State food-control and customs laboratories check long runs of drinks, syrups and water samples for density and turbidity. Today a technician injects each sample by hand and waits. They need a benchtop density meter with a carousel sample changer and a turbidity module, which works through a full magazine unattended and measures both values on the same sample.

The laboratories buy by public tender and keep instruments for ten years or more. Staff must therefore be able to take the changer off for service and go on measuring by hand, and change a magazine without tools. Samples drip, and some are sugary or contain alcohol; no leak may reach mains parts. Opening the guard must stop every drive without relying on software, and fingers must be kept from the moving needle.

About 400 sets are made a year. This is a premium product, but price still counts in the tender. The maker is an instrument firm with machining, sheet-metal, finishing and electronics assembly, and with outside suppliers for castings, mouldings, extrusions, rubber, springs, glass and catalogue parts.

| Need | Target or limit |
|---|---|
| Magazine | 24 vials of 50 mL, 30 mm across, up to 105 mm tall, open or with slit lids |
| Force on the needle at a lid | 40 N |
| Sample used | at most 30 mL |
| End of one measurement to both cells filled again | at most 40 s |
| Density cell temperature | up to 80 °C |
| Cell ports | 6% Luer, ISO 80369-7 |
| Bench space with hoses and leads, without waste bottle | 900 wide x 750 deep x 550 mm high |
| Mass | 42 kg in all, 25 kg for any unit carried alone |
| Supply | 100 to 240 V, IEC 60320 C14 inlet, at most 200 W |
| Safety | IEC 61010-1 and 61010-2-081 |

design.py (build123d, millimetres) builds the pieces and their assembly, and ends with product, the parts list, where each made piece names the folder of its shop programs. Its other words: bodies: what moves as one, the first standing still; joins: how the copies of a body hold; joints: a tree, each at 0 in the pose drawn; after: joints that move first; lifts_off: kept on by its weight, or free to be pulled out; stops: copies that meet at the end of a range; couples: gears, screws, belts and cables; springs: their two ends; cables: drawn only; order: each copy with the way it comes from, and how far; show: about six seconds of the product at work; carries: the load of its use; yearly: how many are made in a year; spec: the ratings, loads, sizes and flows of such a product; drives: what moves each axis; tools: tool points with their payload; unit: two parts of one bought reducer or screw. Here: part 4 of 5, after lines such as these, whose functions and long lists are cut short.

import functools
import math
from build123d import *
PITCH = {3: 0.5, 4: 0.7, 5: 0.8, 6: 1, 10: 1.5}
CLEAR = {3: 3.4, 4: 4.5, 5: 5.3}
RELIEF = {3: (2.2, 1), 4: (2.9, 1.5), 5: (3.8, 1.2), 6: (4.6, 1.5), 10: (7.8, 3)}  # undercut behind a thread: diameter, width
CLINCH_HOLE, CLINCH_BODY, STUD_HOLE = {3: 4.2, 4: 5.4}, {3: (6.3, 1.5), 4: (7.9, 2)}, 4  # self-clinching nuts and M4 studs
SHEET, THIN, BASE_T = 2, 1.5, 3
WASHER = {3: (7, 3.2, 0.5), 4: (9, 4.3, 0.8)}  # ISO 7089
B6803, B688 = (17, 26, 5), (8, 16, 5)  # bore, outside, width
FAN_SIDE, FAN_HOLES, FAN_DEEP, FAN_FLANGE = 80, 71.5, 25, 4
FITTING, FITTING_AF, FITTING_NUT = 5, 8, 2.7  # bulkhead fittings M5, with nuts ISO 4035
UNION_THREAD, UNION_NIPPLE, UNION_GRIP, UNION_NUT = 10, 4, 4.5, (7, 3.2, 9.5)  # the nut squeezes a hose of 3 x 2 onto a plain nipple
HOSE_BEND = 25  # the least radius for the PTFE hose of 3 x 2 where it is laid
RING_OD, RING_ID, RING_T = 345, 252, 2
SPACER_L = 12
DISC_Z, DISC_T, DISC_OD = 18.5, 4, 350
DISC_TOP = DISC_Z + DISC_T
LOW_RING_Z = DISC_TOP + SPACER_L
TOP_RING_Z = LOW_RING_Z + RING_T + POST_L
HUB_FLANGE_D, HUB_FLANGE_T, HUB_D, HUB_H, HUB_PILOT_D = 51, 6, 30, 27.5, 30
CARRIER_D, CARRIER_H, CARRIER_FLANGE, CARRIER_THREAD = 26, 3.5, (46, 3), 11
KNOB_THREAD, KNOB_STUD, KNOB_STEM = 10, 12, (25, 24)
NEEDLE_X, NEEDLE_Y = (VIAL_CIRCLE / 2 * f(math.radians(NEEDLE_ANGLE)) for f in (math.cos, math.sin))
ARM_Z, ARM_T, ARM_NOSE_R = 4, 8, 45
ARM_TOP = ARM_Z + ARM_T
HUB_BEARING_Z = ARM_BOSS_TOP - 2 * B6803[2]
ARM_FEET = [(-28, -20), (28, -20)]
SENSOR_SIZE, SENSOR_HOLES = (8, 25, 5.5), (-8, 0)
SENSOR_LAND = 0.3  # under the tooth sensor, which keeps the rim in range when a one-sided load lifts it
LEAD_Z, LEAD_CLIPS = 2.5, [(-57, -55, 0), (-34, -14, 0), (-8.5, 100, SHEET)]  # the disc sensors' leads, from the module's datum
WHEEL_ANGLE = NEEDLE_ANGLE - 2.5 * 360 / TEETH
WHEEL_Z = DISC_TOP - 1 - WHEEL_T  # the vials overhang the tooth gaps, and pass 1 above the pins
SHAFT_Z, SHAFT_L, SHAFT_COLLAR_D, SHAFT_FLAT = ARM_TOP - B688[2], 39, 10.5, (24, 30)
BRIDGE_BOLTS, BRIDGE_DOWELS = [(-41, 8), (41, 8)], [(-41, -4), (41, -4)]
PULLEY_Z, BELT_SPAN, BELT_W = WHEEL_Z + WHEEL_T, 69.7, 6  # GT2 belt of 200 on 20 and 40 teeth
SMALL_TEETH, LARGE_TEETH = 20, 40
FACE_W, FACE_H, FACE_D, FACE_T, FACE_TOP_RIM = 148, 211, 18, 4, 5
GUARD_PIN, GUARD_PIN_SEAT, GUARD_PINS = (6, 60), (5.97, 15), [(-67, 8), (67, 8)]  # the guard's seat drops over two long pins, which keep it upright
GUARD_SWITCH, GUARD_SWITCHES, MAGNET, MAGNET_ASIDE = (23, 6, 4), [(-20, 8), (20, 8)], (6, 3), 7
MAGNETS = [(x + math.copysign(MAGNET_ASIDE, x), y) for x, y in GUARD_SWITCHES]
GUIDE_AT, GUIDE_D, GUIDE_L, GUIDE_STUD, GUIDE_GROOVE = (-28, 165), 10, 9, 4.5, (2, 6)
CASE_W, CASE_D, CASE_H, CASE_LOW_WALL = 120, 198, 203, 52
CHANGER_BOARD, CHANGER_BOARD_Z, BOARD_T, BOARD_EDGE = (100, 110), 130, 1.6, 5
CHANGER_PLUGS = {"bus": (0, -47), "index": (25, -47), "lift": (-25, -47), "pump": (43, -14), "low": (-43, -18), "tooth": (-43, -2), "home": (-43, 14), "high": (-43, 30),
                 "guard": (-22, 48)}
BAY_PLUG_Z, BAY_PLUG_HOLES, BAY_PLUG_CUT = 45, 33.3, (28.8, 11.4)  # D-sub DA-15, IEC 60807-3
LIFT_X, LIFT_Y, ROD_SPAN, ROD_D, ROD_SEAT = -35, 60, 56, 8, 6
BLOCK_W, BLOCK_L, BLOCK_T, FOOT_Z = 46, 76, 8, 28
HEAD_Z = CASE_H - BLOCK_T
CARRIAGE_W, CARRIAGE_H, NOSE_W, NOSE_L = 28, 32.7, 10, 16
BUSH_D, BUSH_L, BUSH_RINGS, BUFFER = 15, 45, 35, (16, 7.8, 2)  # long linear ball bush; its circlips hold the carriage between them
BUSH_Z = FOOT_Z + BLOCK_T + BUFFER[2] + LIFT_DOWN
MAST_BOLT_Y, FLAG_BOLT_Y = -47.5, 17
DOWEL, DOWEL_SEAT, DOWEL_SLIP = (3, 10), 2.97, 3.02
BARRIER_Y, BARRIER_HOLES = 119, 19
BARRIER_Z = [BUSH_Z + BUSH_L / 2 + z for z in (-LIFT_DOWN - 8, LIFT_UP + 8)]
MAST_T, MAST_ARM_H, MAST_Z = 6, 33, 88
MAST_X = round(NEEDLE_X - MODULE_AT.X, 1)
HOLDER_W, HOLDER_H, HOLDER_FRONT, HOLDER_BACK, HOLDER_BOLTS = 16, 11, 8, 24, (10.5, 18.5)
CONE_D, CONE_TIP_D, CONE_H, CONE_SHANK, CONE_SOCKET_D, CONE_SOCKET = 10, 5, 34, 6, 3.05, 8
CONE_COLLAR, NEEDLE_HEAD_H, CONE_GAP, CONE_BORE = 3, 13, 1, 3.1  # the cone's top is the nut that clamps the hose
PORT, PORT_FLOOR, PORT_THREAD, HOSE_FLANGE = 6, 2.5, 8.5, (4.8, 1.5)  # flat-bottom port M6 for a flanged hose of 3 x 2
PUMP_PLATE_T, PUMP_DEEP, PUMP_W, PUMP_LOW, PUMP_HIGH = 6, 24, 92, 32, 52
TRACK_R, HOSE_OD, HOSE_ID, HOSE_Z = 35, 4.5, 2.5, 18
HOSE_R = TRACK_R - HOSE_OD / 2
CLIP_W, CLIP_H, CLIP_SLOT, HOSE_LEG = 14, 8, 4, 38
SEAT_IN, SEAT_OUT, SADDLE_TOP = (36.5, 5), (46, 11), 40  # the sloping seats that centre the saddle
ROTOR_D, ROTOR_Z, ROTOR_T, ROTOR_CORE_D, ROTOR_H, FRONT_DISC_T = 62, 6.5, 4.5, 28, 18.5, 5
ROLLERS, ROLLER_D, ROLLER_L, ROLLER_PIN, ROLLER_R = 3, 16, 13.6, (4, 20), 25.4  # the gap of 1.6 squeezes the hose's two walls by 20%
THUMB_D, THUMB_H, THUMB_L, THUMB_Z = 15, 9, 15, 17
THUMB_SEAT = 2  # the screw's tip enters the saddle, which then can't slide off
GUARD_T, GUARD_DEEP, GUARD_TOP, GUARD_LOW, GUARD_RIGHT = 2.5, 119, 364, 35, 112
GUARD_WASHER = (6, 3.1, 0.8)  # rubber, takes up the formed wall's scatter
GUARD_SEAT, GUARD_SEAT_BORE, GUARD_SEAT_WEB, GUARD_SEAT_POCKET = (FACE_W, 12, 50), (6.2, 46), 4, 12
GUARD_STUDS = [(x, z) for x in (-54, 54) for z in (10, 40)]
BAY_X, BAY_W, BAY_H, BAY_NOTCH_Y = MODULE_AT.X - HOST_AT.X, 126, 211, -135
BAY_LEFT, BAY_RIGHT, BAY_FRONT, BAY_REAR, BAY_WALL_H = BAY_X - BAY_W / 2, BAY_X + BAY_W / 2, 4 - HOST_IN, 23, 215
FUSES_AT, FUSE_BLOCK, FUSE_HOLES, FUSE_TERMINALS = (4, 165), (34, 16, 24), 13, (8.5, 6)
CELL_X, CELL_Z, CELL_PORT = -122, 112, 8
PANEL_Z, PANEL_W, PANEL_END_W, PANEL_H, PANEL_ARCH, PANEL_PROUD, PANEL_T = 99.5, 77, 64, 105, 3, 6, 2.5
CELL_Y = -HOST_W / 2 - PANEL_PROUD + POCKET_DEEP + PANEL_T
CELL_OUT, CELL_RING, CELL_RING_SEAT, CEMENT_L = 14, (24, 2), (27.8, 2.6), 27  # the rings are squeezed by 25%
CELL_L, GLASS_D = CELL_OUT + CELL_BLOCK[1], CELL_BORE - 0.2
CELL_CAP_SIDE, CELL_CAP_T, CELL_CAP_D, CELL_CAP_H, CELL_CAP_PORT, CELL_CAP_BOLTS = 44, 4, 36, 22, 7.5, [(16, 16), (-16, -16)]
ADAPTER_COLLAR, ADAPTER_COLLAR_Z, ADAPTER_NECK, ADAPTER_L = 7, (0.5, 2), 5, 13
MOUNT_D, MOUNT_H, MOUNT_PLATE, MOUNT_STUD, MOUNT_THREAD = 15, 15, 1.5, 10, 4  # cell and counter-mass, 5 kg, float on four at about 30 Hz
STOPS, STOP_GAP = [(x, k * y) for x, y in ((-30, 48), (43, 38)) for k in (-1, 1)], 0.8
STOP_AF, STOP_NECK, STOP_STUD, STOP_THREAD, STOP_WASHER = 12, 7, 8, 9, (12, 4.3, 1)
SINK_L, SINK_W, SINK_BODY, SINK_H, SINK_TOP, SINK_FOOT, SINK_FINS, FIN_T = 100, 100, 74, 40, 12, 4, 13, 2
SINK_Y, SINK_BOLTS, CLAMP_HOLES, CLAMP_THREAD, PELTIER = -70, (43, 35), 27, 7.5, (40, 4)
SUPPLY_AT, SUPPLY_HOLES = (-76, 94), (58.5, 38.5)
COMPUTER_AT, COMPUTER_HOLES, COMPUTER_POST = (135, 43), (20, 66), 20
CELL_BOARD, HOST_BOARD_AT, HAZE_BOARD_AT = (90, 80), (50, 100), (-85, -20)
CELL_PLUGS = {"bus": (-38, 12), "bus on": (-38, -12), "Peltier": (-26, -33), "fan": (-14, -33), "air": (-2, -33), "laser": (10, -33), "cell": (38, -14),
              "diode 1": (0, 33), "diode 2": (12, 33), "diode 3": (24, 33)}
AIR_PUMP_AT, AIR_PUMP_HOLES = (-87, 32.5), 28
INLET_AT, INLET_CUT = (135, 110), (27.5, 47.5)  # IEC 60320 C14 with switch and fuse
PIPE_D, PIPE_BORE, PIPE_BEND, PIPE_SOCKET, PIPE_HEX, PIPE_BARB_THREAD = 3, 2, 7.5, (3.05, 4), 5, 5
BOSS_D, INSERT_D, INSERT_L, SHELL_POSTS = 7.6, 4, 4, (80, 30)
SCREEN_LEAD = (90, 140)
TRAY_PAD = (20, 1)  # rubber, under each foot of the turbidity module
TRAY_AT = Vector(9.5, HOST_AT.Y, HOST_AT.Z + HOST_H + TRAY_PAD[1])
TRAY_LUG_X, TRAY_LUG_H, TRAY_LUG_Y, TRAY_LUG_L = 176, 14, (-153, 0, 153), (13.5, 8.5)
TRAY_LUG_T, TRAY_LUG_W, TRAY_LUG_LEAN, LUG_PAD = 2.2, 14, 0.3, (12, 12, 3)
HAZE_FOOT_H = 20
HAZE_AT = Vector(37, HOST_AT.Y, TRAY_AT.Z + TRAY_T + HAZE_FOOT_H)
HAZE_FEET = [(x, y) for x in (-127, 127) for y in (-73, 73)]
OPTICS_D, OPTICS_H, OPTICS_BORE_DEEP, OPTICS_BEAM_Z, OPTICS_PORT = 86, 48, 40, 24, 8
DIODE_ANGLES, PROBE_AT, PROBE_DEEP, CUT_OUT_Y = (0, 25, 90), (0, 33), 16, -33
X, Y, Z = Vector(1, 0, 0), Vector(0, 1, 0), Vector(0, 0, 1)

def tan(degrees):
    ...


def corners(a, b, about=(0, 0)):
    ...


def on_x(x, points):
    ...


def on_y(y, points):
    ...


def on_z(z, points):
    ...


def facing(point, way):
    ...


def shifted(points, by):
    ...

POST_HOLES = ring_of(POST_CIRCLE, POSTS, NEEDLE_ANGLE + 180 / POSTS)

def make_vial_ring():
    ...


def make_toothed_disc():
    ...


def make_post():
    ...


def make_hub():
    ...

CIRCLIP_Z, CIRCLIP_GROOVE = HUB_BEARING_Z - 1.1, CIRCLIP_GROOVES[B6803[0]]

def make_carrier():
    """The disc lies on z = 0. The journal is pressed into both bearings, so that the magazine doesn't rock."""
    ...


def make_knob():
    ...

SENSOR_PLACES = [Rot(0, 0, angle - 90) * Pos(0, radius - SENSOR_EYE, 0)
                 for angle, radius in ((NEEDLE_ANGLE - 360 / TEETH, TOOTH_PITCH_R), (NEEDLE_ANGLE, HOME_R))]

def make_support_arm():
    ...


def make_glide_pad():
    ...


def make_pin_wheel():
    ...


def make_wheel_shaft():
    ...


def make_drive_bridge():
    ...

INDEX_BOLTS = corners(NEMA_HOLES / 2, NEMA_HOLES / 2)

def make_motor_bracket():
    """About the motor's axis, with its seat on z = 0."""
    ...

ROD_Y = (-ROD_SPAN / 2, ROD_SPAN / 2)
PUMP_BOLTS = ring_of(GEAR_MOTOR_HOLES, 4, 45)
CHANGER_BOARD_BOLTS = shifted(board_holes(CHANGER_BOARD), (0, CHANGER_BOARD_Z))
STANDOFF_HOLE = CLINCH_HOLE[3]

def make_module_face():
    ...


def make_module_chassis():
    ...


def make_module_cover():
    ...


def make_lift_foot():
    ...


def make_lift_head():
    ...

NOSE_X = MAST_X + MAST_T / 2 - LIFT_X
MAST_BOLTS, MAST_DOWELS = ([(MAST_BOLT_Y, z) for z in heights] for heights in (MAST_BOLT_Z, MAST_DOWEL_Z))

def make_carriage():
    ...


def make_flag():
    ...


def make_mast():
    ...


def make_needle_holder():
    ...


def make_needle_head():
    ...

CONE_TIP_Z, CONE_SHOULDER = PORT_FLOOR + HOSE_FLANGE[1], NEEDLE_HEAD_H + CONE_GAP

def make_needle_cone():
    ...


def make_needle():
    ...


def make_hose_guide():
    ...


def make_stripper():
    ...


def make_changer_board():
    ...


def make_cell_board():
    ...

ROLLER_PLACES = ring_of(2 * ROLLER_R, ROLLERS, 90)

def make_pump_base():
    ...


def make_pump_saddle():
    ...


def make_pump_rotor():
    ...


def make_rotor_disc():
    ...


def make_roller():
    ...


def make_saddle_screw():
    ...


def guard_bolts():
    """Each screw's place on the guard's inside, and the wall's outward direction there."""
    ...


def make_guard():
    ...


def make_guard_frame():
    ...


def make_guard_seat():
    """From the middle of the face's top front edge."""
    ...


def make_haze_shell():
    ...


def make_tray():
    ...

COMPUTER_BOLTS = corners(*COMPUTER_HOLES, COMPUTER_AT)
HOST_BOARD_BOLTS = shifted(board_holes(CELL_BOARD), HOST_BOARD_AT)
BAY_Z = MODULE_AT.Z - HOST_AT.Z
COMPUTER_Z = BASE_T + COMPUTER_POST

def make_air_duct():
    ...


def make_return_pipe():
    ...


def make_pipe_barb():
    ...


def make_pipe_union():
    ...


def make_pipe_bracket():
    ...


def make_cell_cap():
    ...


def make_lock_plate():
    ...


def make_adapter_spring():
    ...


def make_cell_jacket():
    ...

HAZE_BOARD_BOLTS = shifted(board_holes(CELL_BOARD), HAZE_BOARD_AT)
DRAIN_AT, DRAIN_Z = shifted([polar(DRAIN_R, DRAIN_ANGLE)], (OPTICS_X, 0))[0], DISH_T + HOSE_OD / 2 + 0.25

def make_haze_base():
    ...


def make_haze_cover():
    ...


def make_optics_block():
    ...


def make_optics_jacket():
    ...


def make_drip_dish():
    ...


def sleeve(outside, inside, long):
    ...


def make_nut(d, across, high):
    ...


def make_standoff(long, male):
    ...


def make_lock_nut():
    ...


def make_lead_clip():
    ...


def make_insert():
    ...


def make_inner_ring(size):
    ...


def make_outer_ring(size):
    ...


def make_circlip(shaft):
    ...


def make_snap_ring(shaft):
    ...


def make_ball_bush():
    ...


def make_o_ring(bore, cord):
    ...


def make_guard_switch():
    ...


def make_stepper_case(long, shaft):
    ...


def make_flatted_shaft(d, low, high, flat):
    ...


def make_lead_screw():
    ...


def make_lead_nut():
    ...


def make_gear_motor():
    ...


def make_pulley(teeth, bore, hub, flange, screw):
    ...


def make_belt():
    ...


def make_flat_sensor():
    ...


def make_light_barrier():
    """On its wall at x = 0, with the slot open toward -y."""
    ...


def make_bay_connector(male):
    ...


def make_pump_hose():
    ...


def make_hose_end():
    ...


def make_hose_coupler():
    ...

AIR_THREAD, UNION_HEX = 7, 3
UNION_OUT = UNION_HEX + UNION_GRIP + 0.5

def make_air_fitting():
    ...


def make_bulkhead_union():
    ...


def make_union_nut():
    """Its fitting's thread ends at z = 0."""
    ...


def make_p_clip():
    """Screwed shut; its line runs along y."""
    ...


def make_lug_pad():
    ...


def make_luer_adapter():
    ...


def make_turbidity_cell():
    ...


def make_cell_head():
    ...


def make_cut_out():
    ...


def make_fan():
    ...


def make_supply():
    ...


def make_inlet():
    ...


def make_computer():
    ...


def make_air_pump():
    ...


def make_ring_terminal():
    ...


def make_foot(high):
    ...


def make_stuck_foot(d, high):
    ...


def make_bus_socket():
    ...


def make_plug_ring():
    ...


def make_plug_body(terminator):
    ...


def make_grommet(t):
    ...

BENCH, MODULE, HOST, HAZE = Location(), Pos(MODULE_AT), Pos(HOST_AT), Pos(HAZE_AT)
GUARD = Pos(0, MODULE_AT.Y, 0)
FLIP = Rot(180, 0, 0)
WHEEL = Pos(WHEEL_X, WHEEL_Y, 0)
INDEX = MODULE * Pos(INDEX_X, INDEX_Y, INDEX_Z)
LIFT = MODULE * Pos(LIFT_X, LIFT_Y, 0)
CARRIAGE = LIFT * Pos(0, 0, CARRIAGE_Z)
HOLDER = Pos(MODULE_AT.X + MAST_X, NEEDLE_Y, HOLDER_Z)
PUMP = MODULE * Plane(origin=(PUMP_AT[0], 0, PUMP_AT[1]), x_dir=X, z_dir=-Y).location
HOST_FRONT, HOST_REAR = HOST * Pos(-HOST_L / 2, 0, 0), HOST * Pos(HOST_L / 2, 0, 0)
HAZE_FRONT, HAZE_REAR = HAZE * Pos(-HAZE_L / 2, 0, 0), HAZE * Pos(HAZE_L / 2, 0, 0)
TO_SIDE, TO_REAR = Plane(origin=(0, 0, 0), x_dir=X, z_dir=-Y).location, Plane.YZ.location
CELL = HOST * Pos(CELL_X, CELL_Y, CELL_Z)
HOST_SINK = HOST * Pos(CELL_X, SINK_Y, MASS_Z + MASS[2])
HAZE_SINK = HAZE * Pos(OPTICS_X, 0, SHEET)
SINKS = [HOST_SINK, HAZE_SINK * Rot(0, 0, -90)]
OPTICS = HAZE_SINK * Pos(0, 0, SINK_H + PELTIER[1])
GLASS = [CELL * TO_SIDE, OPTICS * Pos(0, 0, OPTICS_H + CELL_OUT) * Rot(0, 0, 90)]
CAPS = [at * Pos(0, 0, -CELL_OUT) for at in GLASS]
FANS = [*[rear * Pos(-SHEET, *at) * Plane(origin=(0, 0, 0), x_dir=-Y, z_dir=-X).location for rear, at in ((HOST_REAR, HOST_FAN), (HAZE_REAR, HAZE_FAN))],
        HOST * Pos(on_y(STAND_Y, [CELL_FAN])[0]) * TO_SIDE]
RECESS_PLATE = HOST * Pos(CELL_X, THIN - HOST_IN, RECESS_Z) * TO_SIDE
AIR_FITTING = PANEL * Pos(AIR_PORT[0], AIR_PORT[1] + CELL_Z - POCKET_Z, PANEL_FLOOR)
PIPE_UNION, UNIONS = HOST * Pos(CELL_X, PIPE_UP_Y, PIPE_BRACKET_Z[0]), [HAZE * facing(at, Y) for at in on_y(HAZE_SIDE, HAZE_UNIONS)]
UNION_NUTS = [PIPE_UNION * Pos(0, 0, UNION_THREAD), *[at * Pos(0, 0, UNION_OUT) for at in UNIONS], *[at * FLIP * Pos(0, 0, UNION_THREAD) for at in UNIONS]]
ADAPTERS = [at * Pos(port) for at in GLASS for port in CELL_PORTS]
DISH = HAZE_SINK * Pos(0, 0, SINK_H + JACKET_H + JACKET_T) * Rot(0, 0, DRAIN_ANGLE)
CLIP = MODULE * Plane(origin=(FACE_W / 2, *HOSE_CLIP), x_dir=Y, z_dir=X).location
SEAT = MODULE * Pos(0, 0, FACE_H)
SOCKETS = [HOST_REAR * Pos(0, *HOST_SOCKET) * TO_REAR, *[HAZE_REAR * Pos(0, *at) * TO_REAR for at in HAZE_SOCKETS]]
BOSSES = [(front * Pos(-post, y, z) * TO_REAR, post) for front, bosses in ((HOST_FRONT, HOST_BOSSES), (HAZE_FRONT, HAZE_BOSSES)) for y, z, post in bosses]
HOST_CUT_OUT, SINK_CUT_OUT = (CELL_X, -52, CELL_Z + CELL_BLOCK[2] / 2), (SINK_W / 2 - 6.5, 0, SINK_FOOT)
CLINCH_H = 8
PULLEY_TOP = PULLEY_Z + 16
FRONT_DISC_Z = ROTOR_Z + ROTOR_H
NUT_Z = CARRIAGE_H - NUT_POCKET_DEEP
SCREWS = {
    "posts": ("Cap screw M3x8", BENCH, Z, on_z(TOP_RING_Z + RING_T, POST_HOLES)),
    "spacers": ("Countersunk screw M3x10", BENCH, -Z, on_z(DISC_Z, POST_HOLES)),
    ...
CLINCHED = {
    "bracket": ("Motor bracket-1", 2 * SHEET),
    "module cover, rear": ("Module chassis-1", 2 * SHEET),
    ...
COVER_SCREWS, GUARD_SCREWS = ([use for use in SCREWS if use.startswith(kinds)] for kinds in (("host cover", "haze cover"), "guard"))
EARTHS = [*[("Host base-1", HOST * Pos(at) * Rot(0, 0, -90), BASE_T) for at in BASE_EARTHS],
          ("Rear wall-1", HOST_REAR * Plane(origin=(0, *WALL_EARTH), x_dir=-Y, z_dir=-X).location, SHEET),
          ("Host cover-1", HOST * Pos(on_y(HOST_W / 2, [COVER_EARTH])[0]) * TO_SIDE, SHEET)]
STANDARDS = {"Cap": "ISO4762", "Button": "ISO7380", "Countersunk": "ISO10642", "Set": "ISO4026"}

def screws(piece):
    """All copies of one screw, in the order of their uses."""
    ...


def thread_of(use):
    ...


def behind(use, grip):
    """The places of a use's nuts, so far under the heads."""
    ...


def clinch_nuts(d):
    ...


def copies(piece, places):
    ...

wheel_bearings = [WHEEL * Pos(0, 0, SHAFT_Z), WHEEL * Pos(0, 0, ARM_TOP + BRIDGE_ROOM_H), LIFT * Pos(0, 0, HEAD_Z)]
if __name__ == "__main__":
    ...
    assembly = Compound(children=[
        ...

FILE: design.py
        CELL * Pos(0, CELL_L, 0) * make_cell_head(),  # Cell head-1
        *copies(make_o_ring(*CELL_RING), [at * Pos(0, 0, -deep - CELL_RING_SEAT[1] / 2) for at, deep in zip(CAPS, (CEMENT_L, 0))]
                + [GLASS[0] * Pos(0, 0, CELL_RING_SEAT[1] / 2 - CELL_L)]),  # Cell ring
        CAPS[0] * FLIP * sleeve(CELL_RING_SEAT[0] - 0.04, GLASS_D + 0.04, CEMENT_L),  # Cell cement-1
        *copies(make_cell_cap(), CAPS),  # Cell cap
        HOST_SINK * Pos(0, CELL_Y + (CELL_OUT + CELL_L) / 2 - SINK_Y, SINK_H) * make_cell_jacket(),  # Cell jacket-1
        *copies(make_luer_adapter(), ADAPTERS),  # Luer adapter
        *copies(make_adapter_spring(), [at * Pos(0, 0, ADAPTER_COLLAR_Z[1]) for at in ADAPTERS]),  # Adapter spring
        *copies(make_lock_plate(), [at * Pos(0, 0, CELL_CAP_H) for at in CAPS]),  # Lock plate
        HOST * Pos(CELL_X, 0, 0) * make_return_pipe(),  # Return pipe-1
        RECESS_PLATE * make_pipe_barb(),  # Pipe barb-1
        RECESS_PLATE * Pos(0, 0, THIN) * make_nut(FITTING, FITTING_AF, FITTING_NUT),  # Recess nut-1
        PIPE_UNION * make_pipe_union(),  # Pipe union-1
        HOST * make_pipe_bracket(),  # Pipe bracket-1
        *copies(make_bulkhead_union(), UNIONS),  # Bulkhead union
        *copies(make_union_nut(), UNION_NUTS),  # Union nut
        AIR_FITTING * make_air_fitting(),  # Air fitting-1
        *copies(make_nut(FITTING, FITTING_AF, FITTING_NUT), [AIR_FITTING * FLIP * Pos(0, 0, PANEL_T), PIPE_UNION * Pos(0, 0, SHEET),
                                                             *[at * FLIP * Pos(0, 0, SHEET) for at in UNIONS]]),  # Fitting nut
        HOST * Pos(*SUPPLY_AT, BASE_T) * make_supply(),  # Power supply-1
        HOST_REAR * Pos(0, *INLET_AT) * TO_REAR * make_inlet(),  # Mains inlet-1
        *copies(sleeve(STUD_HOLE, 0, 10), [at for sheet, at, t in EARTHS]),  # Earth stud
        *copies(sleeve(8, 4.3, 0.5), [at * Pos(0, 0, t) for sheet, at, t in EARTHS]),  # Toothed washer
        *copies(make_ring_terminal(), [at * Pos(0, 0, t + 0.5) for sheet, at, t in EARTHS]),  # Earth terminal
        *copies(make_nut(4, 7, 3.2), [at * Pos(0, 0, t + 1.3) for sheet, at, t in EARTHS]),  # Earth nut
        HOST * Pos(*AIR_PUMP_AT, BASE_T) * Rot(0, 0, 180) * make_air_pump(),  # Air pump-1
        HOST * Pos(*COMPUTER_AT, COMPUTER_Z) * make_computer(),  # Computer-1
        *copies(make_standoff(COMPUTER_POST, 0), [HOST * Pos(*at, BASE_T) for at in COMPUTER_BOLTS]),  # Computer post
        *copies(make_cell_board(), [HOST * Pos(*HOST_BOARD_AT, CLINCH_H), HAZE * Pos(*HAZE_BOARD_AT, CLINCH_H)]),  # Cell board
        *copies(sleeve(STANDOFF_HOLE, 3, CLINCH_H), [HOST * Pos(at) for at in HOST_BOARD_BOLTS] + [HAZE * Pos(at) for at in HAZE_BOARD_BOLTS]
                + [MODULE * Pos(at) * TO_SIDE for at in on_y(CASE_D, CHANGER_BOARD_BOLTS)]),  # Clinch standoff
        *copies(make_fan(), FANS),  # Fan
        *copies(make_air_duct(), [at * Pos(0, 0, FAN_DEEP) for at in FANS[:0:-1]]),  # Air duct
        *copies(make_lock_nut(), [at for use in ("host fan", "haze fan", "cell fan") for at in behind(use, SHEET + FAN_FLANGE)]),  # Fan nut
        HOST * Pos(BAY_X, BAY_REAR, BAY_Z + BAY_PLUG_Z) * TO_SIDE * make_bay_connector(False),  # Bay socket-1
        *copies(make_bus_socket(), SOCKETS),  # Bus socket
        *copies(make_nut(12, 17, 3), [at * Pos(0, 0, -SHEET - 3) for at in SOCKETS]),  # Socket nut
        *copies(make_plug_ring(), [at * Pos(0, 0, 2.5) for at in SOCKETS[:2]]),  # Plug ring
        SOCKETS[2] * Pos(0, 0, 2.5) * make_plug_ring(),  # Terminator ring-1
        *copies(make_plug_body(False), [at * Pos(0, 0, 8.5) for at in SOCKETS[:2]]),  # Link plug
        SOCKETS[2] * Pos(0, 0, 8.5) * make_plug_body(True),  # Terminator-1
        *copies(make_insert(), [at for at, post in BOSSES]),  # Threaded insert
        *copies(make_standoff(SHELL_POSTS[0], 6), [at for at, post in BOSSES if post == SHELL_POSTS[0]]),  # Long shell post
        *copies(make_standoff(SHELL_POSTS[1], 6), [at for at, post in BOSSES if post == SHELL_POSTS[1]]),  # Short shell post
        Pos(TRAY_AT) * make_tray(),  # Tray-1
        *copies(make_stuck_foot(*TRAY_PAD), [Pos(HAZE_AT.X + x, HAZE_AT.Y + y, TRAY_AT.Z) for x, y in HAZE_FEET]),  # Tray pad
        *copies(make_lug_pad(), [facing(TRAY_AT + (TRAY_LUG_X + TRAY_LUG_LEAN / 2, y, -TRAY_LUG_H / 2), (-TRAY_LUG_H, 0, -TRAY_LUG_LEAN)) for y in TRAY_LUG_Y]),  # Lug pad
        HAZE * make_haze_base(),  # Haze base-1
        HAZE * make_haze_cover(),  # Haze cover-1
        HAZE_FRONT * make_haze_shell(),  # Haze shell-1
        *copies(make_foot(HAZE_FOOT_H), [HAZE * Pos(at) for at in HAZE_FEET]),  # Haze foot
        *copies(make_grommet(SHEET), [HAZE * facing((*DRAIN_AT, 0), -Z), HOST_FRONT * facing((0, *SCREEN_LEAD), -X)]),  # Grommet
        HOST * Pos(*HOST_CUT_OUT) * Rot(0, 0, 90) * make_cut_out(),  # Thermal cut-out-1
        OPTICS * Pos(0, CUT_OUT_Y, OPTICS_H) * make_cut_out(),  # Optics cut-out-1
        *copies(make_cut_out(), [sink * Pos(SINK_CUT_OUT) * Rot(0, 0, 90) for sink in SINKS]),  # Sink cut-out
        OPTICS * make_optics_block(),  # Optics block-1
        GLASS[1] * make_turbidity_cell(),  # Turbidity cell-1
        HAZE_SINK * Pos(0, 0, SINK_H) * make_optics_jacket(),  # Optics jacket-1
        DISH * make_drip_dish(),  # Drip dish-1
        OPTICS * Rot(0, 0, 180) * Pos(16, 0, OPTICS_BEAM_Z) * TO_REAR * sleeve(OPTICS_PORT - 0.1, 0, 34),  # Laser-1
        *copies(sleeve(OPTICS_PORT - 0.1, 0, 24), [OPTICS * Rot(0, 0, a) * Pos(22, 0, OPTICS_BEAM_Z) * TO_REAR for a in DIODE_ANGLES]),  # Photodiode
        OPTICS * Pos(*PROBE_AT, OPTICS_H - PROBE_DEEP) * sleeve(CLEAR[4] - 0.1, 0, 20),  # Temperature probe-1
        MODULE * make_module_face(),  # Module face-1
        MODULE * make_module_chassis(),  # Module chassis-1
        MODULE * make_module_cover(),  # Module cover-1
        MODULE * make_stripper(),  # Stripper-1
        *copies(sleeve(GUARD_PIN[0], 0, GUARD_PIN[1]), [SEAT * Pos(*at, -GUARD_PIN_SEAT[1]) for at in GUARD_PINS]),  # Guard pin
        *copies(make_guard_switch(), [SEAT * Pos(*at, -FACE_TOP_RIM) for at in GUARD_SWITCHES]),  # Guard switch
        *copies(sleeve(MAGNET[0], 0, MAGNET[1]), [SEAT * Pos(*at, 0.1) for at in MAGNETS]),  # Guard magnet
        CLIP * make_p_clip(),  # Hose clip-1
        MODULE * Pos(GUIDE_AT[0], 0, GUIDE_AT[1]) * TO_SIDE * make_hose_guide(),  # Hose guide-1
        MODULE * Pos(0, CASE_D - CLINCH_H, CHANGER_BOARD_Z) * TO_SIDE * make_changer_board(),  # Changer board-1
        MODULE * Pos(0, CASE_D, BAY_PLUG_Z) * TO_SIDE * FLIP * make_bay_connector(True),  # Bay plug-1
        *copies(make_light_barrier(), [MODULE * Pos(SHEET - CASE_W / 2, BARRIER_Y, z) for z in BARRIER_Z]),  # Light barrier
        Pos(0, 0, ARM_Z) * make_support_arm(),  # Support arm-1
        *copies(make_stuck_foot(16, ARM_Z), [Pos(*at, ARM_Z) for at in ARM_FEET]),  # Arm foot
        Pos(NEEDLE_X, NEEDLE_Y, ARM_TOP) * make_glide_pad(),  # Glide pad-1
        *copies(make_flat_sensor(), [Pos(0, 0, ARM_TOP + land) * at for at, land in zip(SENSOR_PLACES, (SENSOR_LAND, 0))]),  # Disc sensor
        *copies(make_lead_clip(), [MODULE * Pos(at) for at in LEAD_CLIPS]),  # Lead clip
        Pos(0, 0, HUB_BEARING_Z) * make_inner_ring(B6803),  # Lower hub bearing inner-1
        Pos(0, 0, HUB_BEARING_Z) * make_outer_ring(B6803),  # Lower hub bearing outer-1
        Pos(0, 0, HUB_BEARING_Z + B6803[2]) * make_inner_ring(B6803),  # Upper hub bearing inner-1
        Pos(0, 0, HUB_BEARING_Z + B6803[2]) * make_outer_ring(B6803),  # Upper hub bearing outer-1
        Pos(0, 0, CIRCLIP_Z) * make_snap_ring(B6803[0]),  # Circlip-1
        Pos(0, 0, DISC_Z) * make_carrier(),  # Carrier-1
        Pos(0, 0, DISC_Z) * make_toothed_disc(),  # Toothed disc-1
        Pos(0, 0, DISC_TOP) * make_hub(),  # Hub-1
        Pos(0, 0, DISC_TOP + HUB_H) * make_knob(),  # Knob-1
        *copies(make_standoff(SPACER_L, 6), [Pos(*at, LOW_RING_Z) * FLIP for at in POST_HOLES]),  # Ring spacer
        *copies(make_post(), [Pos(*at, LOW_RING_Z + RING_T) for at in POST_HOLES]),  # Post
        *copies(make_vial_ring(), [Pos(0, 0, z) for z in (LOW_RING_Z, TOP_RING_Z)]),  # Vial ring
        WHEEL * Pos(0, 0, ARM_TOP) * make_drive_bridge(),  # Drive bridge-1
        *copies(sleeve(DOWEL[0], 0, DOWEL[1]), [WHEEL * Pos(*at, ARM_TOP - 6) for at in BRIDGE_DOWELS]
                + [CARRIAGE * facing(at, -X) for at in on_x(NOSE_X + DOWEL[1] / 2, MAST_DOWELS)]),  # Dowel
        WHEEL * Pos(0, 0, SHAFT_Z) * make_wheel_shaft(),  # Wheel shaft-1
        WHEEL * Pos(0, 0, WHEEL_Z) * Rot(0, 0, WHEEL_ANGLE) * make_pin_wheel(),  # Pin wheel-1
        *copies(make_inner_ring(B688), wheel_bearings),  # Bearing 688 inner
        *copies(make_outer_ring(B688), wheel_bearings),  # Bearing 688 outer
        WHEEL * Pos(0, 0, PULLEY_TOP) * FLIP * make_pulley(LARGE_TEETH, 8, 18, 28, 4),  # Large pulley-1
        WHEEL * Pos(0, BELT_SPAN, PULLEY_TOP) * FLIP * make_pulley(SMALL_TEETH, 5, 16, 16, 3),  # Small pulley-1
        WHEEL * Pos(0, 0, PULLEY_Z + 4.5) * make_belt(),  # Belt-1

        INDEX * make_motor_bracket(),  # Motor bracket-1
        INDEX * FLIP * make_stepper_case(34, 5),  # Index motor-1
        INDEX * FLIP * make_flatted_shaft(5, -6.8, 24, 2),  # Index motor shaft-1
        LIFT * Pos(0, 0, FOOT_Z) * make_lift_foot(),  # Lift foot-1
        LIFT * Pos(0, 0, HEAD_Z) * make_lift_head(),  # Lift head-1
        LIFT * Pos(0, 0, FOOT_Z) * Rot(0, 0, 180) * make_stepper_case(25, 8),  # Lift motor-1
        LIFT * Pos(0, 0, FOOT_Z) * make_lead_screw(),  # Lead screw-1
        CARRIAGE * Pos(0, 0, NUT_Z) * make_lead_nut(),  # Lead nut-1
        *copies(sleeve(ROD_D, 0, HEAD_Z - FOOT_Z - BLOCK_T + 2 * ROD_SEAT), [LIFT * Pos(0, y, FOOT_Z + BLOCK_T - ROD_SEAT) for y in ROD_Y]),  # Guide rod
        *copies(sleeve(*BUFFER), [LIFT * Pos(0, y, z) for z in (FOOT_Z + BLOCK_T, HEAD_Z - BUFFER[2]) for y in ROD_Y]),  # Buffer ring
        CARRIAGE * make_carriage(),  # Carriage-1
        *copies(make_ball_bush(), [LIFT * Pos(0, y, BUSH_Z) for y in ROD_Y]),  # Bush
        *copies(make_circlip(BUSH_D), [LIFT * Pos(0, y, BUSH_Z + (BUSH_L - 1) / 2 + k * (BUSH_RINGS / 2 - 0.6)) * Rot(0, 0, 90) for k in (-1, 1) for y in ROD_Y]),  # Bush circlip
        CARRIAGE * Pos(-CARRIAGE_W / 2 - THIN, FLAG_BOLT_Y, CARRIAGE_H / 2) * TO_REAR * make_flag(),  # Flag-1
        MODULE * Pos(MAST_X, 0, MAST_Z) * make_mast(),  # Mast-1
        HOLDER * make_needle_holder(),  # Needle holder-1
        HOLDER * Pos(0, 0, HOLDER_H) * make_needle_head(),  # Needle head-1
        HOLDER * Pos(0, 0, HOLDER_H) * make_needle_cone(),  # Needle cone-1
        HOLDER * Pos(0, 0, HOLDER_H + PORT_FLOOR) * make_hose_end(),  # Hose end-1
        HOLDER * Pos(0, 0, CONE_SOCKET) * make_needle(),  # Needle-1
        PUMP * Pos(0, 0, -FACE_T) * make_gear_motor(),  # Pump motor-1
        PUMP * Pos(0, 0, -FACE_T) * Rot(0, 0, -90) * make_flatted_shaft(8, -7, 20, 3),  # Pump motor shaft-1
        PUMP * make_pump_base(),  # Pump base-1
        PUMP * Pos(0, 0, PUMP_PLATE_T) * make_pump_saddle(),  # Pump saddle-1
        PUMP * facing((0, SADDLE_TOP - THUMB_SEAT + THUMB_L, THUMB_Z), Y) * make_saddle_screw(),  # Saddle screw-1
        PUMP * Pos(0, 0, ROTOR_Z) * make_pump_rotor(),  # Pump rotor-1
        PUMP * Pos(0, 0, FRONT_DISC_Z) * make_rotor_disc(),  # Rotor disc-1
        *copies(sleeve(ROLLER_PIN[0], 0, ROLLER_PIN[1]), [PUMP * Pos(*at, ROTOR_Z + 1) for at in ROLLER_PLACES]),  # Roller pin
        *copies(make_roller(), [PUMP * Pos(*at, ROTOR_Z + ROTOR_T + 0.2) for at in ROLLER_PLACES]),  # Roller
        PUMP * Pos(0, 0, HOSE_Z) * make_pump_hose(),  # Pump hose-1
        *copies(make_hose_coupler(), [PUMP * facing((k * HOSE_R, -HOSE_LEG, HOSE_Z), Y) for k in (-1, 1)]),  # Hose coupler
        GUARD * make_guard_frame(),  # Guard frame-1
        SEAT * make_guard_seat(),  # Guard seat-1
        *copies(sleeve(STUD_HOLE, 0, 10), [SEAT * facing(at, Y) for at in on_y(0, GUARD_STUDS)]),  # Guard stud
        *copies(make_nut(4, 7, 3.2), [SEAT * facing(at, Y) for at in on_y(SHEET + GUARD_SEAT_WEB, GUARD_STUDS)]),  # Guard nut
        GUARD * make_guard(),  # Guard-1
        *copies(sleeve(*GUARD_WASHER), [GUARD * facing(at + way * GUARD_T, way) for at, way in guard_bolts()]),  # Rubber washer
        *clinch_nuts(3),  # Clinch nut M3
        *clinch_nuts(4),  # Clinch nut M4
        *copies(sleeve(*WASHER[3]), behind("cell panel", 0)),  # Washer M3
        *copies(sleeve(*WASHER[4]), [at for use in (*COVER_SCREWS, "hose clip") for at in behind(use, 0)]),  # Washer M4
        *screws("Button screw M3x5"),  # Button screw M3x5
        *screws("Button screw M3x6"),  # Button screw M3x6
        *screws("Button screw, black M3x6"),  # Button screw, black M3x6
        *screws("Button screw M3x8"),  # Button screw M3x8
        *screws("Button screw M4x6"),  # Button screw M4x6
        *screws("Button screw M4x8"),  # Button screw M4x8
        *screws("Button screw M4x10"),  # Button screw M4x10
        *screws("Button screw M4x12"),  # Button screw M4x12
        *screws("Cap screw M3x5"),  # Cap screw M3x5
        *screws("Cap screw M3x8"),  # Cap screw M3x8
        *screws("Cap screw M3x12"),  # Cap screw M3x12
        *screws("Cap screw M3x25"),  # Cap screw M3x25
        *screws("Cap screw M4x12"),  # Cap screw M4x12
        *screws("Cap screw M4x20"),  # Cap screw M4x20
        *screws("Cap screw M4x60"),  # Cap screw M4x60
        *screws("Countersunk screw M3x10"),  # Countersunk screw M3x10
        *screws("Countersunk screw M3x12"),  # Countersunk screw M3x12
        *screws("Countersunk screw M3x16"),  # Countersunk screw M3x16
        *screws("Countersunk screw M3x20"),  # Countersunk screw M3x20
        *screws("Countersunk screw M4x12"),  # Countersunk screw M4x12
        *screws("Countersunk screw M4x16"),  # Countersunk screw M4x16
        *screws("Set screw M3x5"),  # Set screw M3x5
        *screws("Set screw M3x10"),  # Set screw M3x10
        *screws("Set screw M4x5"),  # Set screw M4x5
    ])


# ================================================================ product
def made(folder, material, finish, **more):
    return {"folder": folder, "material": material, "finish": finish, **more}


def bought(name, material, finish, grams, **more):
    return {"bought": name, "material": material, "finish": finish, "grams": grams, **more}


def threads(d, starts, way, deep, male=False, pitch=None):
    return [{"male": male, "d": d, "pitch": pitch or PITCH[d], "from": list(at), "to": list(Vector(at) + way * deep)} for at in starts]


def stud_threads(d, long, shoulder=0):
    return threads(d, [(0, 0, shoulder - RELIEF[d][1])], -Z, long - RELIEF[d][1], male=True)


def pipe_threads(long):
    return threads(FITTING, [(0, 0, RELIEF[FITTING][1])], Z, long - RELIEF[FITTING][1], male=True)


def standoff_threads(long):
    return threads(3, [(0, 0, long)], -Z, 7) + threads(3, [(0, 0, 0)], -Z, 6, male=True)


def named(piece, *numbers):
    return [f"{piece}-{k}" for k in numbers]


def upto(piece, count):
    return named(piece, *range(1, count + 1))


def screws_of(*uses):
    names, count = {}, {}
    for use, (piece, frame, way, places) in SCREWS.items():
        first = count.get(piece, 0) + 1
        count[piece] = first + len(places) - 1
        names[use] = named(piece, *range(first, count[piece] + 1))
    return [name for use in uses for name in names[use]]


def nuts_of(use):
    before = list(CLINCHED)[:list(CLINCHED).index(use)]
    first = 1 + sum(len(SCREWS[other][3]) for other in before if thread_of(other) == thread_of(use))
    return named(f"Clinch nut M{thread_of(use)}", *range(first, first + len(SCREWS[use][3])))


def put(names, way=None, travel=300, **more):
    return {"put": [names] if isinstance(names, str) else names, **({"from": list(way), "travel": travel} if way else {}), **more}


def turned_way(frame, way):
    return (frame * Pos(way)).position - frame.position


def drive(use, travel=30):
    return put(screws_of(use), turned_way(*SCREWS[use][1:3]), travel)


def with_fasteners(sheet):
    """A sheet piece, the nuts and studs that are pressed into it, and the earth leads on its studs."""
    steps = [put(sheet), *[put(nuts_of(use), -turned_way(*SCREWS[use][1:3]), 8) for use in CLINCHED if CLINCHED[use][0] == sheet]]
    for k, (name, at, t) in enumerate(EARTHS, 1):
        if name == sheet:
            steps += [put(f"Earth stud-{k}", turned_way(at, -Z), 15), *[put(f"{part}-{k}", turned_way(at, Z), 15) for part in ("Toothed washer", "Earth terminal", "Earth nut")]]
    return steps


def fan_nuts(first, across):
    return [put(named("Fan nut", first + k, first + k + 1), way, 12) for k, way in ((0, -across), (2, across))]


def cover_screws(cover):
    """A cover's screws, each on its washer."""
    steps, first = [], 1
    for use in COVER_SCREWS:
        count = len(SCREWS[use][3])
        steps += [put(named("Washer M4", *range(first, first + count)), SCREWS[use][2], 20), drive(use)] * use.startswith(cover)
        first += count
    return steps


def lock_adapters(k):
    """A cell's two Luer adapters, their springs, and the plate that traps them."""
    way = turned_way(CAPS[k - 1], Z)
    return [*[put(named(piece, 2 * k - 1, 2 * k), way, 30) for piece in ("Luer adapter", "Adapter spring")], put(f"Lock plate-{k}", way, 20), drive(f"lock plate {k}")]


def spot(place, *at):
    return list((place * Pos(*at)).position) if at else list(place.position)


def pressed(names, into, how="press"):
    return [[name, into, how] for name in names]


ALU, SHEET_ALU, STEEL, STAINLESS, ACETAL = "aluminium 6061-T6", "aluminium 5052-H32", "steel DC01", "stainless steel 303", "acetal (POM)"
GALVANISED, WETTED = "galvanised steel DX51D", "stainless steel 316"
BLACK, GREY, PALE = "#17171b anodised aluminium", "#aeb4c4 paint", "#bcc2ce plastic"
INDEX_MOTOR = "hybrid stepper motor NEMA 17 with socket, 34 long, D shaft 5, 1.2 A, 0.26 N m"
LIFT_MOTOR = "lead screw stepper motor NEMA 17 with socket, 25 long, 1 A, 0.18 N m, Tr8 x 2 x 171.5"
PUMP_MOTOR = "DC motor with planetary gearbox 36, 51 to 1, 24 V, 1.2 A, 110 rpm, 1.5 N m"
BUS_PLUG = "moulded cable plug M12 A, 5 pins, 60 V, 4 A"
TERMINATOR = "bus terminating plug M12 A, 5 pins, 120 ohm"
MOUNT = "rubber-metal buffer 15 x 15, 55 Shore A, with a stud M4 x 10 and a tapped hole M4"
U_TUBE = "borosilicate U-tube in its glass jacket 24.8 x 110, with piezo exciter and pickup, Pt1000 and plug head"
NEMA_THREADS = threads(3, on_z(0, INDEX_BOLTS), -Z, 4.5)
BAY_THREADS = threads(3, on_z(0, [(k * BAY_PLUG_HOLES / 2, 0) for k in (-1, 1)]), Z, 3.8)

PIECES = {
    "Vial ring": made("vial_ring", SHEET_ALU, BLACK),
    "Toothed disc": made("toothed_disc", ALU, BLACK),
    "Post": made("post", STAINLESS, "stainless steel"),
    "Hub": made("hub", ALU, BLACK),
    "Carrier": made("carrier", STAINLESS, "stainless steel", threads=threads(KNOB_THREAD, [(0, 0, CARRIER_H)], -Z, CARRIER_THREAD)),
    "Knob": made("knob", ALU, "aluminium", threads=stud_threads(KNOB_THREAD, KNOB_STUD, -KNOB_STEM[1])),
    "Support arm": made("support_arm", ALU, BLACK),
    "Glide pad": made("glide_pad", ACETAL, "black plastic"),
    "Pin wheel": made("pin_wheel", "brass C360", "brass"),
    "Wheel shaft": made("wheel_shaft", STAINLESS, "stainless steel"),
    "Drive bridge": made("drive_bridge", ALU, BLACK),
    "Motor bracket": made("motor_bracket", GALVANISED, "zinc steel"),
    "Module face": made("module_face", ALU, BLACK),
    "Module chassis": made("module_chassis", GALVANISED, "zinc steel"),
    "Module cover": made("module_cover", GALVANISED, "zinc steel"),
    "Lift foot": made("lift_foot", ALU, "aluminium"),
    "Lift head": made("lift_head", ALU, "aluminium"),
    "Carriage": made("carriage", ALU, "aluminium"),
    "Flag": made("flag", SHEET_ALU, BLACK),
    "Mast": made("mast", ALU, BLACK),
    "Stripper": made("stripper", "stainless spring steel 301", "black paint"),  # quarter-hard, so that a stalled needle drive can't bend it
    "Bay pin": made("bay_pin", STAINLESS, "stainless steel"),
    "Needle holder": made("needle_holder", ALU, "aluminium"),
    "Needle head": made("needle_head", "stainless steel 316", "stainless steel", threads=threads(PORT, [(0, 0, NEEDLE_HEAD_H)], -Z, PORT_THREAD)),
    "Needle cone": made("needle_cone", ALU, "aluminium", threads=threads(PORT, [(0, 0, CONE_SHOULDER - RELIEF[PORT][1])], -Z, 7.7, male=True)),
    "Needle": made("needle", "stainless steel 316", "stainless steel"),
    "Hose guide": made("hose_guide", STAINLESS, "stainless steel", threads=stud_threads(3, GUIDE_STUD)),
    "Changer board": made("changer_board", "FR4", "green plastic"),
    "Pump base": made("pump_base", ALU, BLACK),
    "Pump saddle": made("pump_saddle", ALU, BLACK),
    "Pump rotor": made("pump_rotor", ALU, BLACK),
    "Rotor disc": made("rotor_disc", ALU, BLACK),
    "Roller": made("roller", ACETAL, "black plastic"),
    "Saddle screw": made("saddle_screw", STAINLESS, "stainless steel", threads=stud_threads(4, THUMB_L)),
    "Guard": made("guard", "PETG", "clear"),
    "Guard frame": made("guard_frame", SHEET_ALU, "#d6d7d6 paint"),
    "Guard seat": made("guard_seat", ALU, "aluminium"),
    "Host base": made("host_base", STEEL, "#c2c6d0 paint"),
    "Host cover": made("host_cover", STEEL, GREY),
    "Front wall": made("front_wall", GALVANISED, "zinc steel"),
    "Rear wall": made("rear_wall", STEEL, GREY),
    "Cowl": made("cowl", "stainless steel 304", "stainless steel"),
    "Bay wall": made("bay_wall", GALVANISED, "zinc steel"),
    "Bay side": made("bay_side", GALVANISED, "zinc steel"),
    "Lifting ledge": made("lifting_ledge", GALVANISED, "zinc steel"),
    "Panel bracket": made("panel_bracket", GALVANISED, "zinc steel"),
    "Fan stand": made("fan_stand", GALVANISED, "zinc steel"),
    "Air duct": made("air_duct", "rubber EPDM", "black rubber"),
    "Host shell": made("host_shell", "ABS V0", PALE),
    "Cell panel": made("cell_panel", "PP", "black plastic"),
    "Recess plate": made("recess_plate", SHEET_ALU, BLACK),
    "Return pipe": made("return_pipe", WETTED, "stainless steel"),
    "Pipe barb": made("pipe_barb", WETTED, "stainless steel", threads=pipe_threads(PIPE_BARB_THREAD)),
    "Pipe union": made("pipe_union", WETTED, "stainless steel", threads=pipe_threads(UNION_THREAD)),
    "Pipe bracket": made("pipe_bracket", "stainless steel 304", "stainless steel"),
    "Counter-mass": made("counter_mass", "mild steel S235", "zinc steel", threads=threads(6, on_z(0, STOPS), Z, STOP_STUD + 2)),
    "Stop pin": made("stop_pin", STAINLESS, "stainless steel", threads=stud_threads(6, STOP_STUD)),
    "Heat sink": made("heat_sink", "aluminium 6063-T6", "aluminium"),
    "Cell block": made("cell_block", "brass C360", "brass"),
    "Cell cap": made("cell_cap", "phenolic laminate", "black plastic"),
    "Lock plate": made("lock_plate", SHEET_ALU, BLACK),
    "Adapter spring": made("adapter_spring", "stainless spring steel 301", "stainless steel"),
    "Drip dish": made("drip_dish", "PVC", "grey plastic"),
    "Cell jacket": made("cell_jacket", "foam", "black foam"),
    "Optics jacket": made("optics_jacket", "foam", "black foam"),
    "Cell board": made("cell_board", "FR4", "green plastic"),
    "Tray": made("tray", "ABS", "#c6cad4 plastic"),
    "Haze base": made("haze_base", STEEL, GREY),
    "Haze cover": made("haze_cover", STEEL, GREY),
    "Haze shell": made("haze_shell", "ABS V0", PALE),
    "Optics block": made("optics_block", ALU, BLACK),
    "Index motor": bought(INDEX_MOTOR, "laminated steel", "black paint", 216, threads=NEMA_THREADS),
    "Index motor shaft": bought(INDEX_MOTOR, STAINLESS, "ground steel", 4),
    "Lift motor": bought(LIFT_MOTOR, "laminated steel", "black paint", 150, threads=NEMA_THREADS),
    "Lead screw": bought(LIFT_MOTOR, "stainless steel 304", "rolled steel", 60),
    "Lead nut": bought(LIFT_MOTOR, "brass", "brass", 14),
    "Pump motor": bought(PUMP_MOTOR, "steel and zinc", "steel", 397, threads=threads(3, on_z(0, PUMP_BOLTS), -Z, 7)),
    "Pump motor shaft": bought(PUMP_MOTOR, "steel C45", "steel", 11),
    "Large pulley": bought("timing pulley GT2, 40 teeth, 6 mm belt, bore 8", "aluminium 6061", "aluminium", 15, threads=threads(4, [(9, 0, 3.5)], -X, 5)),
    "Small pulley": bought("timing pulley GT2, 20 teeth, 6 mm belt, bore 5", "aluminium 6061", "aluminium", 6, threads=threads(3, [(8, 0, 3.5)], -X, 5.5)),
    "Belt": bought("timing belt round-tooth 2 mm, 6 wide, endless, 200 long, 100 teeth", "rubber", "black rubber", 1.5, flexible=True),
    **{f"{name} {ring}": {"bought": f"BEARING {size}"} for name, size in (("Lower hub bearing", 6803), ("Upper hub bearing", 6803), ("Bearing 688", 688))
       for ring in ("inner", "outer")},
    "Circlip": bought("shaft snap ring 17 x 1 without lugs, constant section 1.75, groove 16.2 x 1.1", "spring steel", "blackened spring steel", 0.7, flexible=True),
    "Bush circlip": bought("shaft circlip DIN 471 15 x 1, groove 14.3 x 1.1", "spring steel", "blackened spring steel", 0.7, flexible=True),
    "Guide rod": bought("hardened and ground shaft 8 h6 x 171", "hardened shaft steel", "ground steel", 67),
    "Bush": bought("linear ball bush 8 x 15 x 45, long, 431 N", "bearing steel", "ground steel", 31),
    "Buffer ring": bought("rubber washer 7.8 x 16 x 2", "rubber NBR", "black rubber", 0.4),
    "Guard pin": {"bought": "ISO2338 6x60", "material": "stainless steel 304"},
    "Guard stud": {"bought": "STUD M4x10"},
    "Guard nut": {"bought": "ISO4032 M4"},
    "Guard magnet": {"bought": "MAGNET 6x3"},
    "Guard switch": bought("reed switch in a case 23 x 6 x 4, self-adhesive, 0.5 A, closes at 1.5 mT", "PA6", "black plastic", 2),
    "Dowel": {"bought": "ISO2338 3x10"},
    "Roller pin": {"bought": "ISO2338 4x20", "material": "stainless steel 304"},
    "Arm foot": {"bought": "FOOT 16x4"},
    "Clinch standoff": {"bought": "STANDOFF M3x8"},
    "Threaded insert": {"bought": "INSERT M3x4"},
    "Fitting nut": {"bought": "ISO4035 M5"},
    "Recess nut": {"bought": "ISO4035 M5", "material": "brass", "finish": "#c9bd94 metal"},
    "Stop washer": bought("large washer ISO 7093 M4, 4.3 x 12 x 1", "steel", "zinc steel", 0.8),
    "Hose clip": bought("nylon P-clip 3 mm, 10 wide, M4, black", "PA6", "black plastic", 0.5),
    "Lug pad": bought("self-adhesive rubber pad 12 x 12 x 3", "rubber", "black rubber", 0.5),
    "Cell cement": bought("two-part epoxy potting resin, mineral-filled, for 150 C", "epoxy resin", "black plastic", 5.4),
    **{f"Clinch nut M{d}": {"bought": f"CLINCH M{d}"} for d in CLINCH_HOLE},
    "Fan nut": {"bought": "ISO10511 M4"},
    "Earth stud": {"bought": "STUD M4x10"},
    "Earth nut": {"bought": "ISO4032 M4"},
    "Toothed washer": bought("toothed lock washer M4, DIN 6797 A, 4.3 x 8 x 0.5", "spring steel", "zinc steel", 0.1),
    "Tray pad": {"bought": "FOOT 20x1"},
    "Lead clip": bought("self-adhesive cable clip 12 x 10 x 4.8", "PA6", "black plastic", 0.5),
    "Hose end": bought("flanged end of a hose 3 x 2, with its backing ring", "PTFE", "white plastic", 0.3),
    "Socket nut": bought("panel nut M12 x 1", "brass, nickel plated", "nickel", 3, threads=threads(12, [(0, 0, 0)], Z, 3, pitch=1)),
    "Ring spacer": bought("hexagon standoff M3 x 12, stud 6, stainless", STAINLESS, "stainless steel", 2.4, threads=standoff_threads(SPACER_L)),
    "Long shell post": bought("hexagon standoff M3 x 80, stud 6", "steel", "zinc steel", 16, threads=standoff_threads(SHELL_POSTS[0])),
    "Short shell post": bought("hexagon standoff M3 x 30, stud 6", "steel", "zinc steel", 6, threads=standoff_threads(SHELL_POSTS[1])),
    "Computer post": bought("hexagon standoff M3 x 20", "steel", "zinc steel", 3.5,
                            threads=threads(3, [(0, 0, 0)], Z, 7) + threads(3, [(0, 0, COMPUTER_POST)], -Z, 7)),
    "Mount foot": bought(MOUNT, "zinc steel", "zinc steel", 2.3, threads=threads(4, [(0, 0, 0)], Z, MOUNT_THREAD)),
    "Mount rubber": bought(MOUNT, "rubber, 55 shore a", "black rubber", 2.4, flexible=True),
    "Mount stud": bought(MOUNT, "zinc steel", "zinc steel", 2.9, threads=threads(4, [(0, 0, MOUNT_PLATE)], Z, MOUNT_STUD, male=True)),
    "Disc springs": bought("stack of 4 disc springs DIN 2093 A, 8 x 4.2 x 0.4, free 2.4, 210 N at 1.8", "spring steel", "blackened spring steel", 0.45),
    "Cell ring": {"bought": "ORING 24x2", "material": "rubber FKM"},
    **{f"Washer M{d}": {"bought": f"ISO7089 M{d}", "material": "stainless steel 304", "finish": "stainless steel"} for d in WASHER},
    "Fuse block": bought("fuse block, 2 ways, 32 V, with blade fuses of 3 A", "PA6", "black plastic", 16,
                         threads=threads(3, on_y(0, [(-FUSE_HOLES, 0), (FUSE_HOLES, 0)]), Y, 5)),
    "Disc sensor": bought("flat inductive sensor 25 x 8 x 5.5, 24 V, NPN, range 2 on all metals (factor 1)", "PBT", "black plastic", 4,
                          threads=threads(3, on_z(0, [(0, y) for y in SENSOR_HOLES]), Z, 4.8)),
    "Light barrier": bought("slotted light barrier, slot 5, 24 V, NPN", "PBT", "black plastic", 3,
                            threads=threads(3, on_x(0, [(0, k * BARRIER_HOLES / 2) for k in (-1, 1)]), X, 4.5)),
    "Bay plug": bought("blind-mate panel plug D-sub DA-15 with threaded bushes, 5 A", "steel and PBT", "nickel", 9, threads=BAY_THREADS),
    "Bay socket": bought("blind-mate panel socket D-sub DA-15, floating 0.8 on its threaded bushes, 5 A", "steel and PBT", "nickel", 10, threads=BAY_THREADS),
    "Pump hose": bought("pump hose 2.5 x 4.5, 180 long", "silicone", "#e8e8e2 rubber", 2.3, tube=HOSE_OD, flexible=True),
    "Hose coupler": bought("barbed hose coupler for a bore of 2.5", "PP", "white plastic", 0.1),
    "Bulkhead union": bought("bulkhead union M5 for a hose 3 x 2", WETTED, "stainless steel", 3.5,
                             threads=threads(FITTING, [(0, 0, 0)], -Z, UNION_THREAD, True) + threads(FITTING, [(0, 0, UNION_HEX)], Z, UNION_OUT - UNION_HEX, True)),
    "Union nut": bought("union nut M5 for a hose 3 x 2", WETTED, "stainless steel", 2, threads=threads(FITTING, [(0, 0, -UNION_GRIP)], Z, UNION_GRIP + 0.5)),
    "Air fitting": bought("bulkhead air fitting M5, barbs for a bore of 2 to 2.5", "POM", "black plastic", 0.5, threads=threads(FITTING, [(0, 0, 0)], -Z, AIR_THREAD, True)),
    "Luer adapter": bought("Luer adapter 6% with a collar, for hose 3 x 2", "PTFE", "white plastic", 0.6),
    "Density cell": bought(U_TUBE, "glass", "clear", 38),
    "Cell piezo": bought(U_TUBE, "ceramic", "silver", 0.05),
    "Cell probe": bought(U_TUBE, "ceramic", "white plastic", 0.6),
    "Turbidity cell": bought("glass flow cuvette 24.8 x 54, 2 mL, inlet at the bottom", "glass", "clear", 52),
    "Cell head": bought(U_TUBE, "PBT", "black plastic", 20),
    "Laser": bought("laser diode module 650 nm, 1 mW, 5 V, 8 x 34", "brass", "brass", 9),
    "Photodiode": bought("silicon photodiode in a sleeve 8 x 24", "aluminium", "aluminium", 3),
    "Temperature probe": bought("temperature sensor Pt1000 in a sleeve 4.4 x 20", "stainless steel 304", "stainless steel", 2),
    "Peltier element": bought("Peltier element 40 x 40 x 4, 24 V, 1.6 A", "ceramic", "white plastic", 24),
    **{name: bought(f"bimetal thermal cut-out 20 x 8 x 4, opens at {heat} C, 5 A", "steel", "steel", 2)
       for name, heat in (("Thermal cut-out", 110), ("Optics cut-out", 55), ("Sink cut-out", 80))},
    "Fan": bought("axial fan 80 x 80 x 25, 24 V, 0.1 A, 64 m3/h", "PBT", "black plastic", 74),
    "Power supply": bought("enclosed power supply 24 V 150 W, 6.5 A, 159 x 97 x 30", "aluminium", "aluminium", 482,
                           threads=threads(3, on_z(0, corners(*SUPPLY_HOLES)), Z, 3)),
    "Mains inlet": bought("IEC appliance inlet with switch and fuse, C14, 10 A, snap-in, 2 mm", "PA6", "black plastic", 28),
    "Earth terminal": bought("ring terminal M4", "copper, tinned", "tin", 1),
    "Air pump": bought("diaphragm air pump 24 V, 0.15 A", "PPS", "black plastic", 60, threads=threads(3, on_z(0, [(-AIR_PUMP_HOLES, 0), (AIR_PUMP_HOLES, 0)]), Z, 5)),
    "Computer": bought("single-board computer 146 x 82, 24 V, 12 W, with CAN", "FR4", "green plastic", 260),
    "Touch screen": bought("touch screen 10.4 inch, 640 x 480, 6 W, body 227 x 176 x 10", "glass", "#20242c paint", 720),
    "Bus socket": bought("panel connector M12 A, 5 pins, 60 V, 4 A", "brass, nickel plated", "nickel", 14,
                         threads=threads(12, [(0, 0, 0)], -Z, 11, True, 1) + threads(12, [(0, 0, 2.5)], Z, 6, True, 1)),
    "Plug ring": bought(BUS_PLUG, "brass, nickel plated", "nickel", 2, threads=threads(12, [(0, 0, 0)], Z, 6, pitch=1)),
    "Link plug": bought(BUS_PLUG, "TPU", "black plastic", 5),
    "Terminator ring": bought(TERMINATOR, "brass, nickel plated", "nickel", 2, threads=threads(12, [(0, 0, 0)], Z, 6, pitch=1)),
    "Terminator": bought(TERMINATOR, "TPU", "black plastic", 5),
    "Host foot": bought("rubber foot 20 x 9, screw hole M4", "rubber", "black rubber", 3),
    "Haze foot": bought("rubber foot 20 x 20, screw hole M4", "rubber", "black rubber", 5.5),
    "Rubber washer": bought("rubber washer 3.1 x 6 x 0.8", "rubber EPDM", "grey rubber", 0.02),
    "Grommet": bought("rubber grommet 12 x 8, for sheet 2", "rubber", "black rubber", 0.8),
    **{piece: {"bought": f"{STANDARDS[piece.split()[0]]} {piece.split()[-1]}", "material": "stainless steel 304",
               "finish": "blackened steel" if "black" in piece else "stainless steel"} for piece, *rest in SCREWS.values()},
}


def cable(d, finish, frame, *points, radius=None):
    """A lead in straight runs, with bends of that radius, or else of a little over three diameters."""
    points = [(frame * Pos(p)).position for p in points]
    ways = [(b - a).normalized() for a, b in zip(points, points[1:])]
    through = [(points[0], ways[0])]
    for corner, before, after in zip(points[1:], ways, ways[1:]):
        short = (radius or 3.2 * d) * tan(before.get_angle(after) / 2)
        through += [(corner - before * short, before), (corner + after * short, after)]
    return {"d": d, "finish": finish, "through": [["frame", list(at), list(way)] for at, way in through + [(points[-1], ways[-1])]]}


def loop(d, finish, first, last, *points, moving=0):
    """A hose or cord that hangs in a free curve; its last points may ride on the carriage."""
    points = [Vector(p) for p in points]
    ways = [first, *[((b - a).normalized() + (c - b).normalized()).normalized() for a, b, c in zip(points, points[1:], points[2:])], last]
    bodies = ["frame"] * (len(points) - moving) + ["carriage"] * moving
    return {"d": d, "finish": finish, "through": [[body, list(at), list(way)] for body, at, way in zip(bodies, points, ways)]}


def in_one(first, second):
    return {**first, "through": first["through"] + second["through"]}


def to_fuse(way, row, far):
    """Into a terminal of the fuse block: way -1 feeds the rear socket and 1 the bay; row -1 comes from the supply."""
    x, z = FUSES_AT[0] + way * FUSE_TERMINALS[0], FUSES_AT[1] + row * FUSE_TERMINALS[1]
    return (x, far, z), (x, BAY_REAR + SHEET + FUSE_BLOCK[1], z)


def at_union(k):
    return spot(UNION_NUTS[k], 0, 0, UNION_NUT[2] - UNION_GRIP)


def to_cuvette(k):
    """From the inside of the turbidity module's inlet or outlet, up and over to its port."""
    start, port = Vector(*at_union(3 + k)), Vector(*spot(ADAPTERS[2 + k], 0, 0, 5))
    riser, top = start - Y * (HOSE_BEND + 1), port.Z + 2 * HOSE_BEND
    return cable(3, HOSE, BENCH, start, riser, (riser.X, riser.Y, top), (port.X, port.Y, top), port, radius=HOSE_BEND)


def from_board(board, plug, high, aside=0):
    """Up from a plug of a cell board."""
    x, y = shifted([CELL_PLUGS[plug]], board)[0]
    return (x + aside, y, CLINCH_H + BOARD_T), (x + aside, y, high)


def to_changer(plug, aside=0):
    x, z = shifted([CHANGER_PLUGS[plug]], (0, CHANGER_BOARD_Z + aside))[0]
    return (x, CASE_D - 35, z), (x, CASE_D - CLINCH_H - BOARD_T, z)


def from_supply(terminal, high):
    x, y = SUPPLY_AT[0] + 71.5, SUPPLY_AT[1] + 9.5 * terminal
    return (x, y, BASE_T + 15), (x, y, high)


LEAD, RED, SHEATH = "black plastic", "red plastic", "grey rubber"
HOSE, SOFT_HOSE = "white PTFE hose", "white plastic hose"  # the soft ones, PU 3 x 2 and silicone 4.5 x 2.5, go on barbs
PORTS = [spot(CELL, k * CELL_PORT, 1 - ADAPTER_L, 0) for k in (-1, 1)]
BEAM_Z, REED_END, REED_Y = SHEET + SINK_H + PELTIER[1] + OPTICS_BEAM_Z, GUARD_SWITCHES[1][0] - GUARD_SWITCH[0] / 2, GUARD_SWITCHES[1][1]
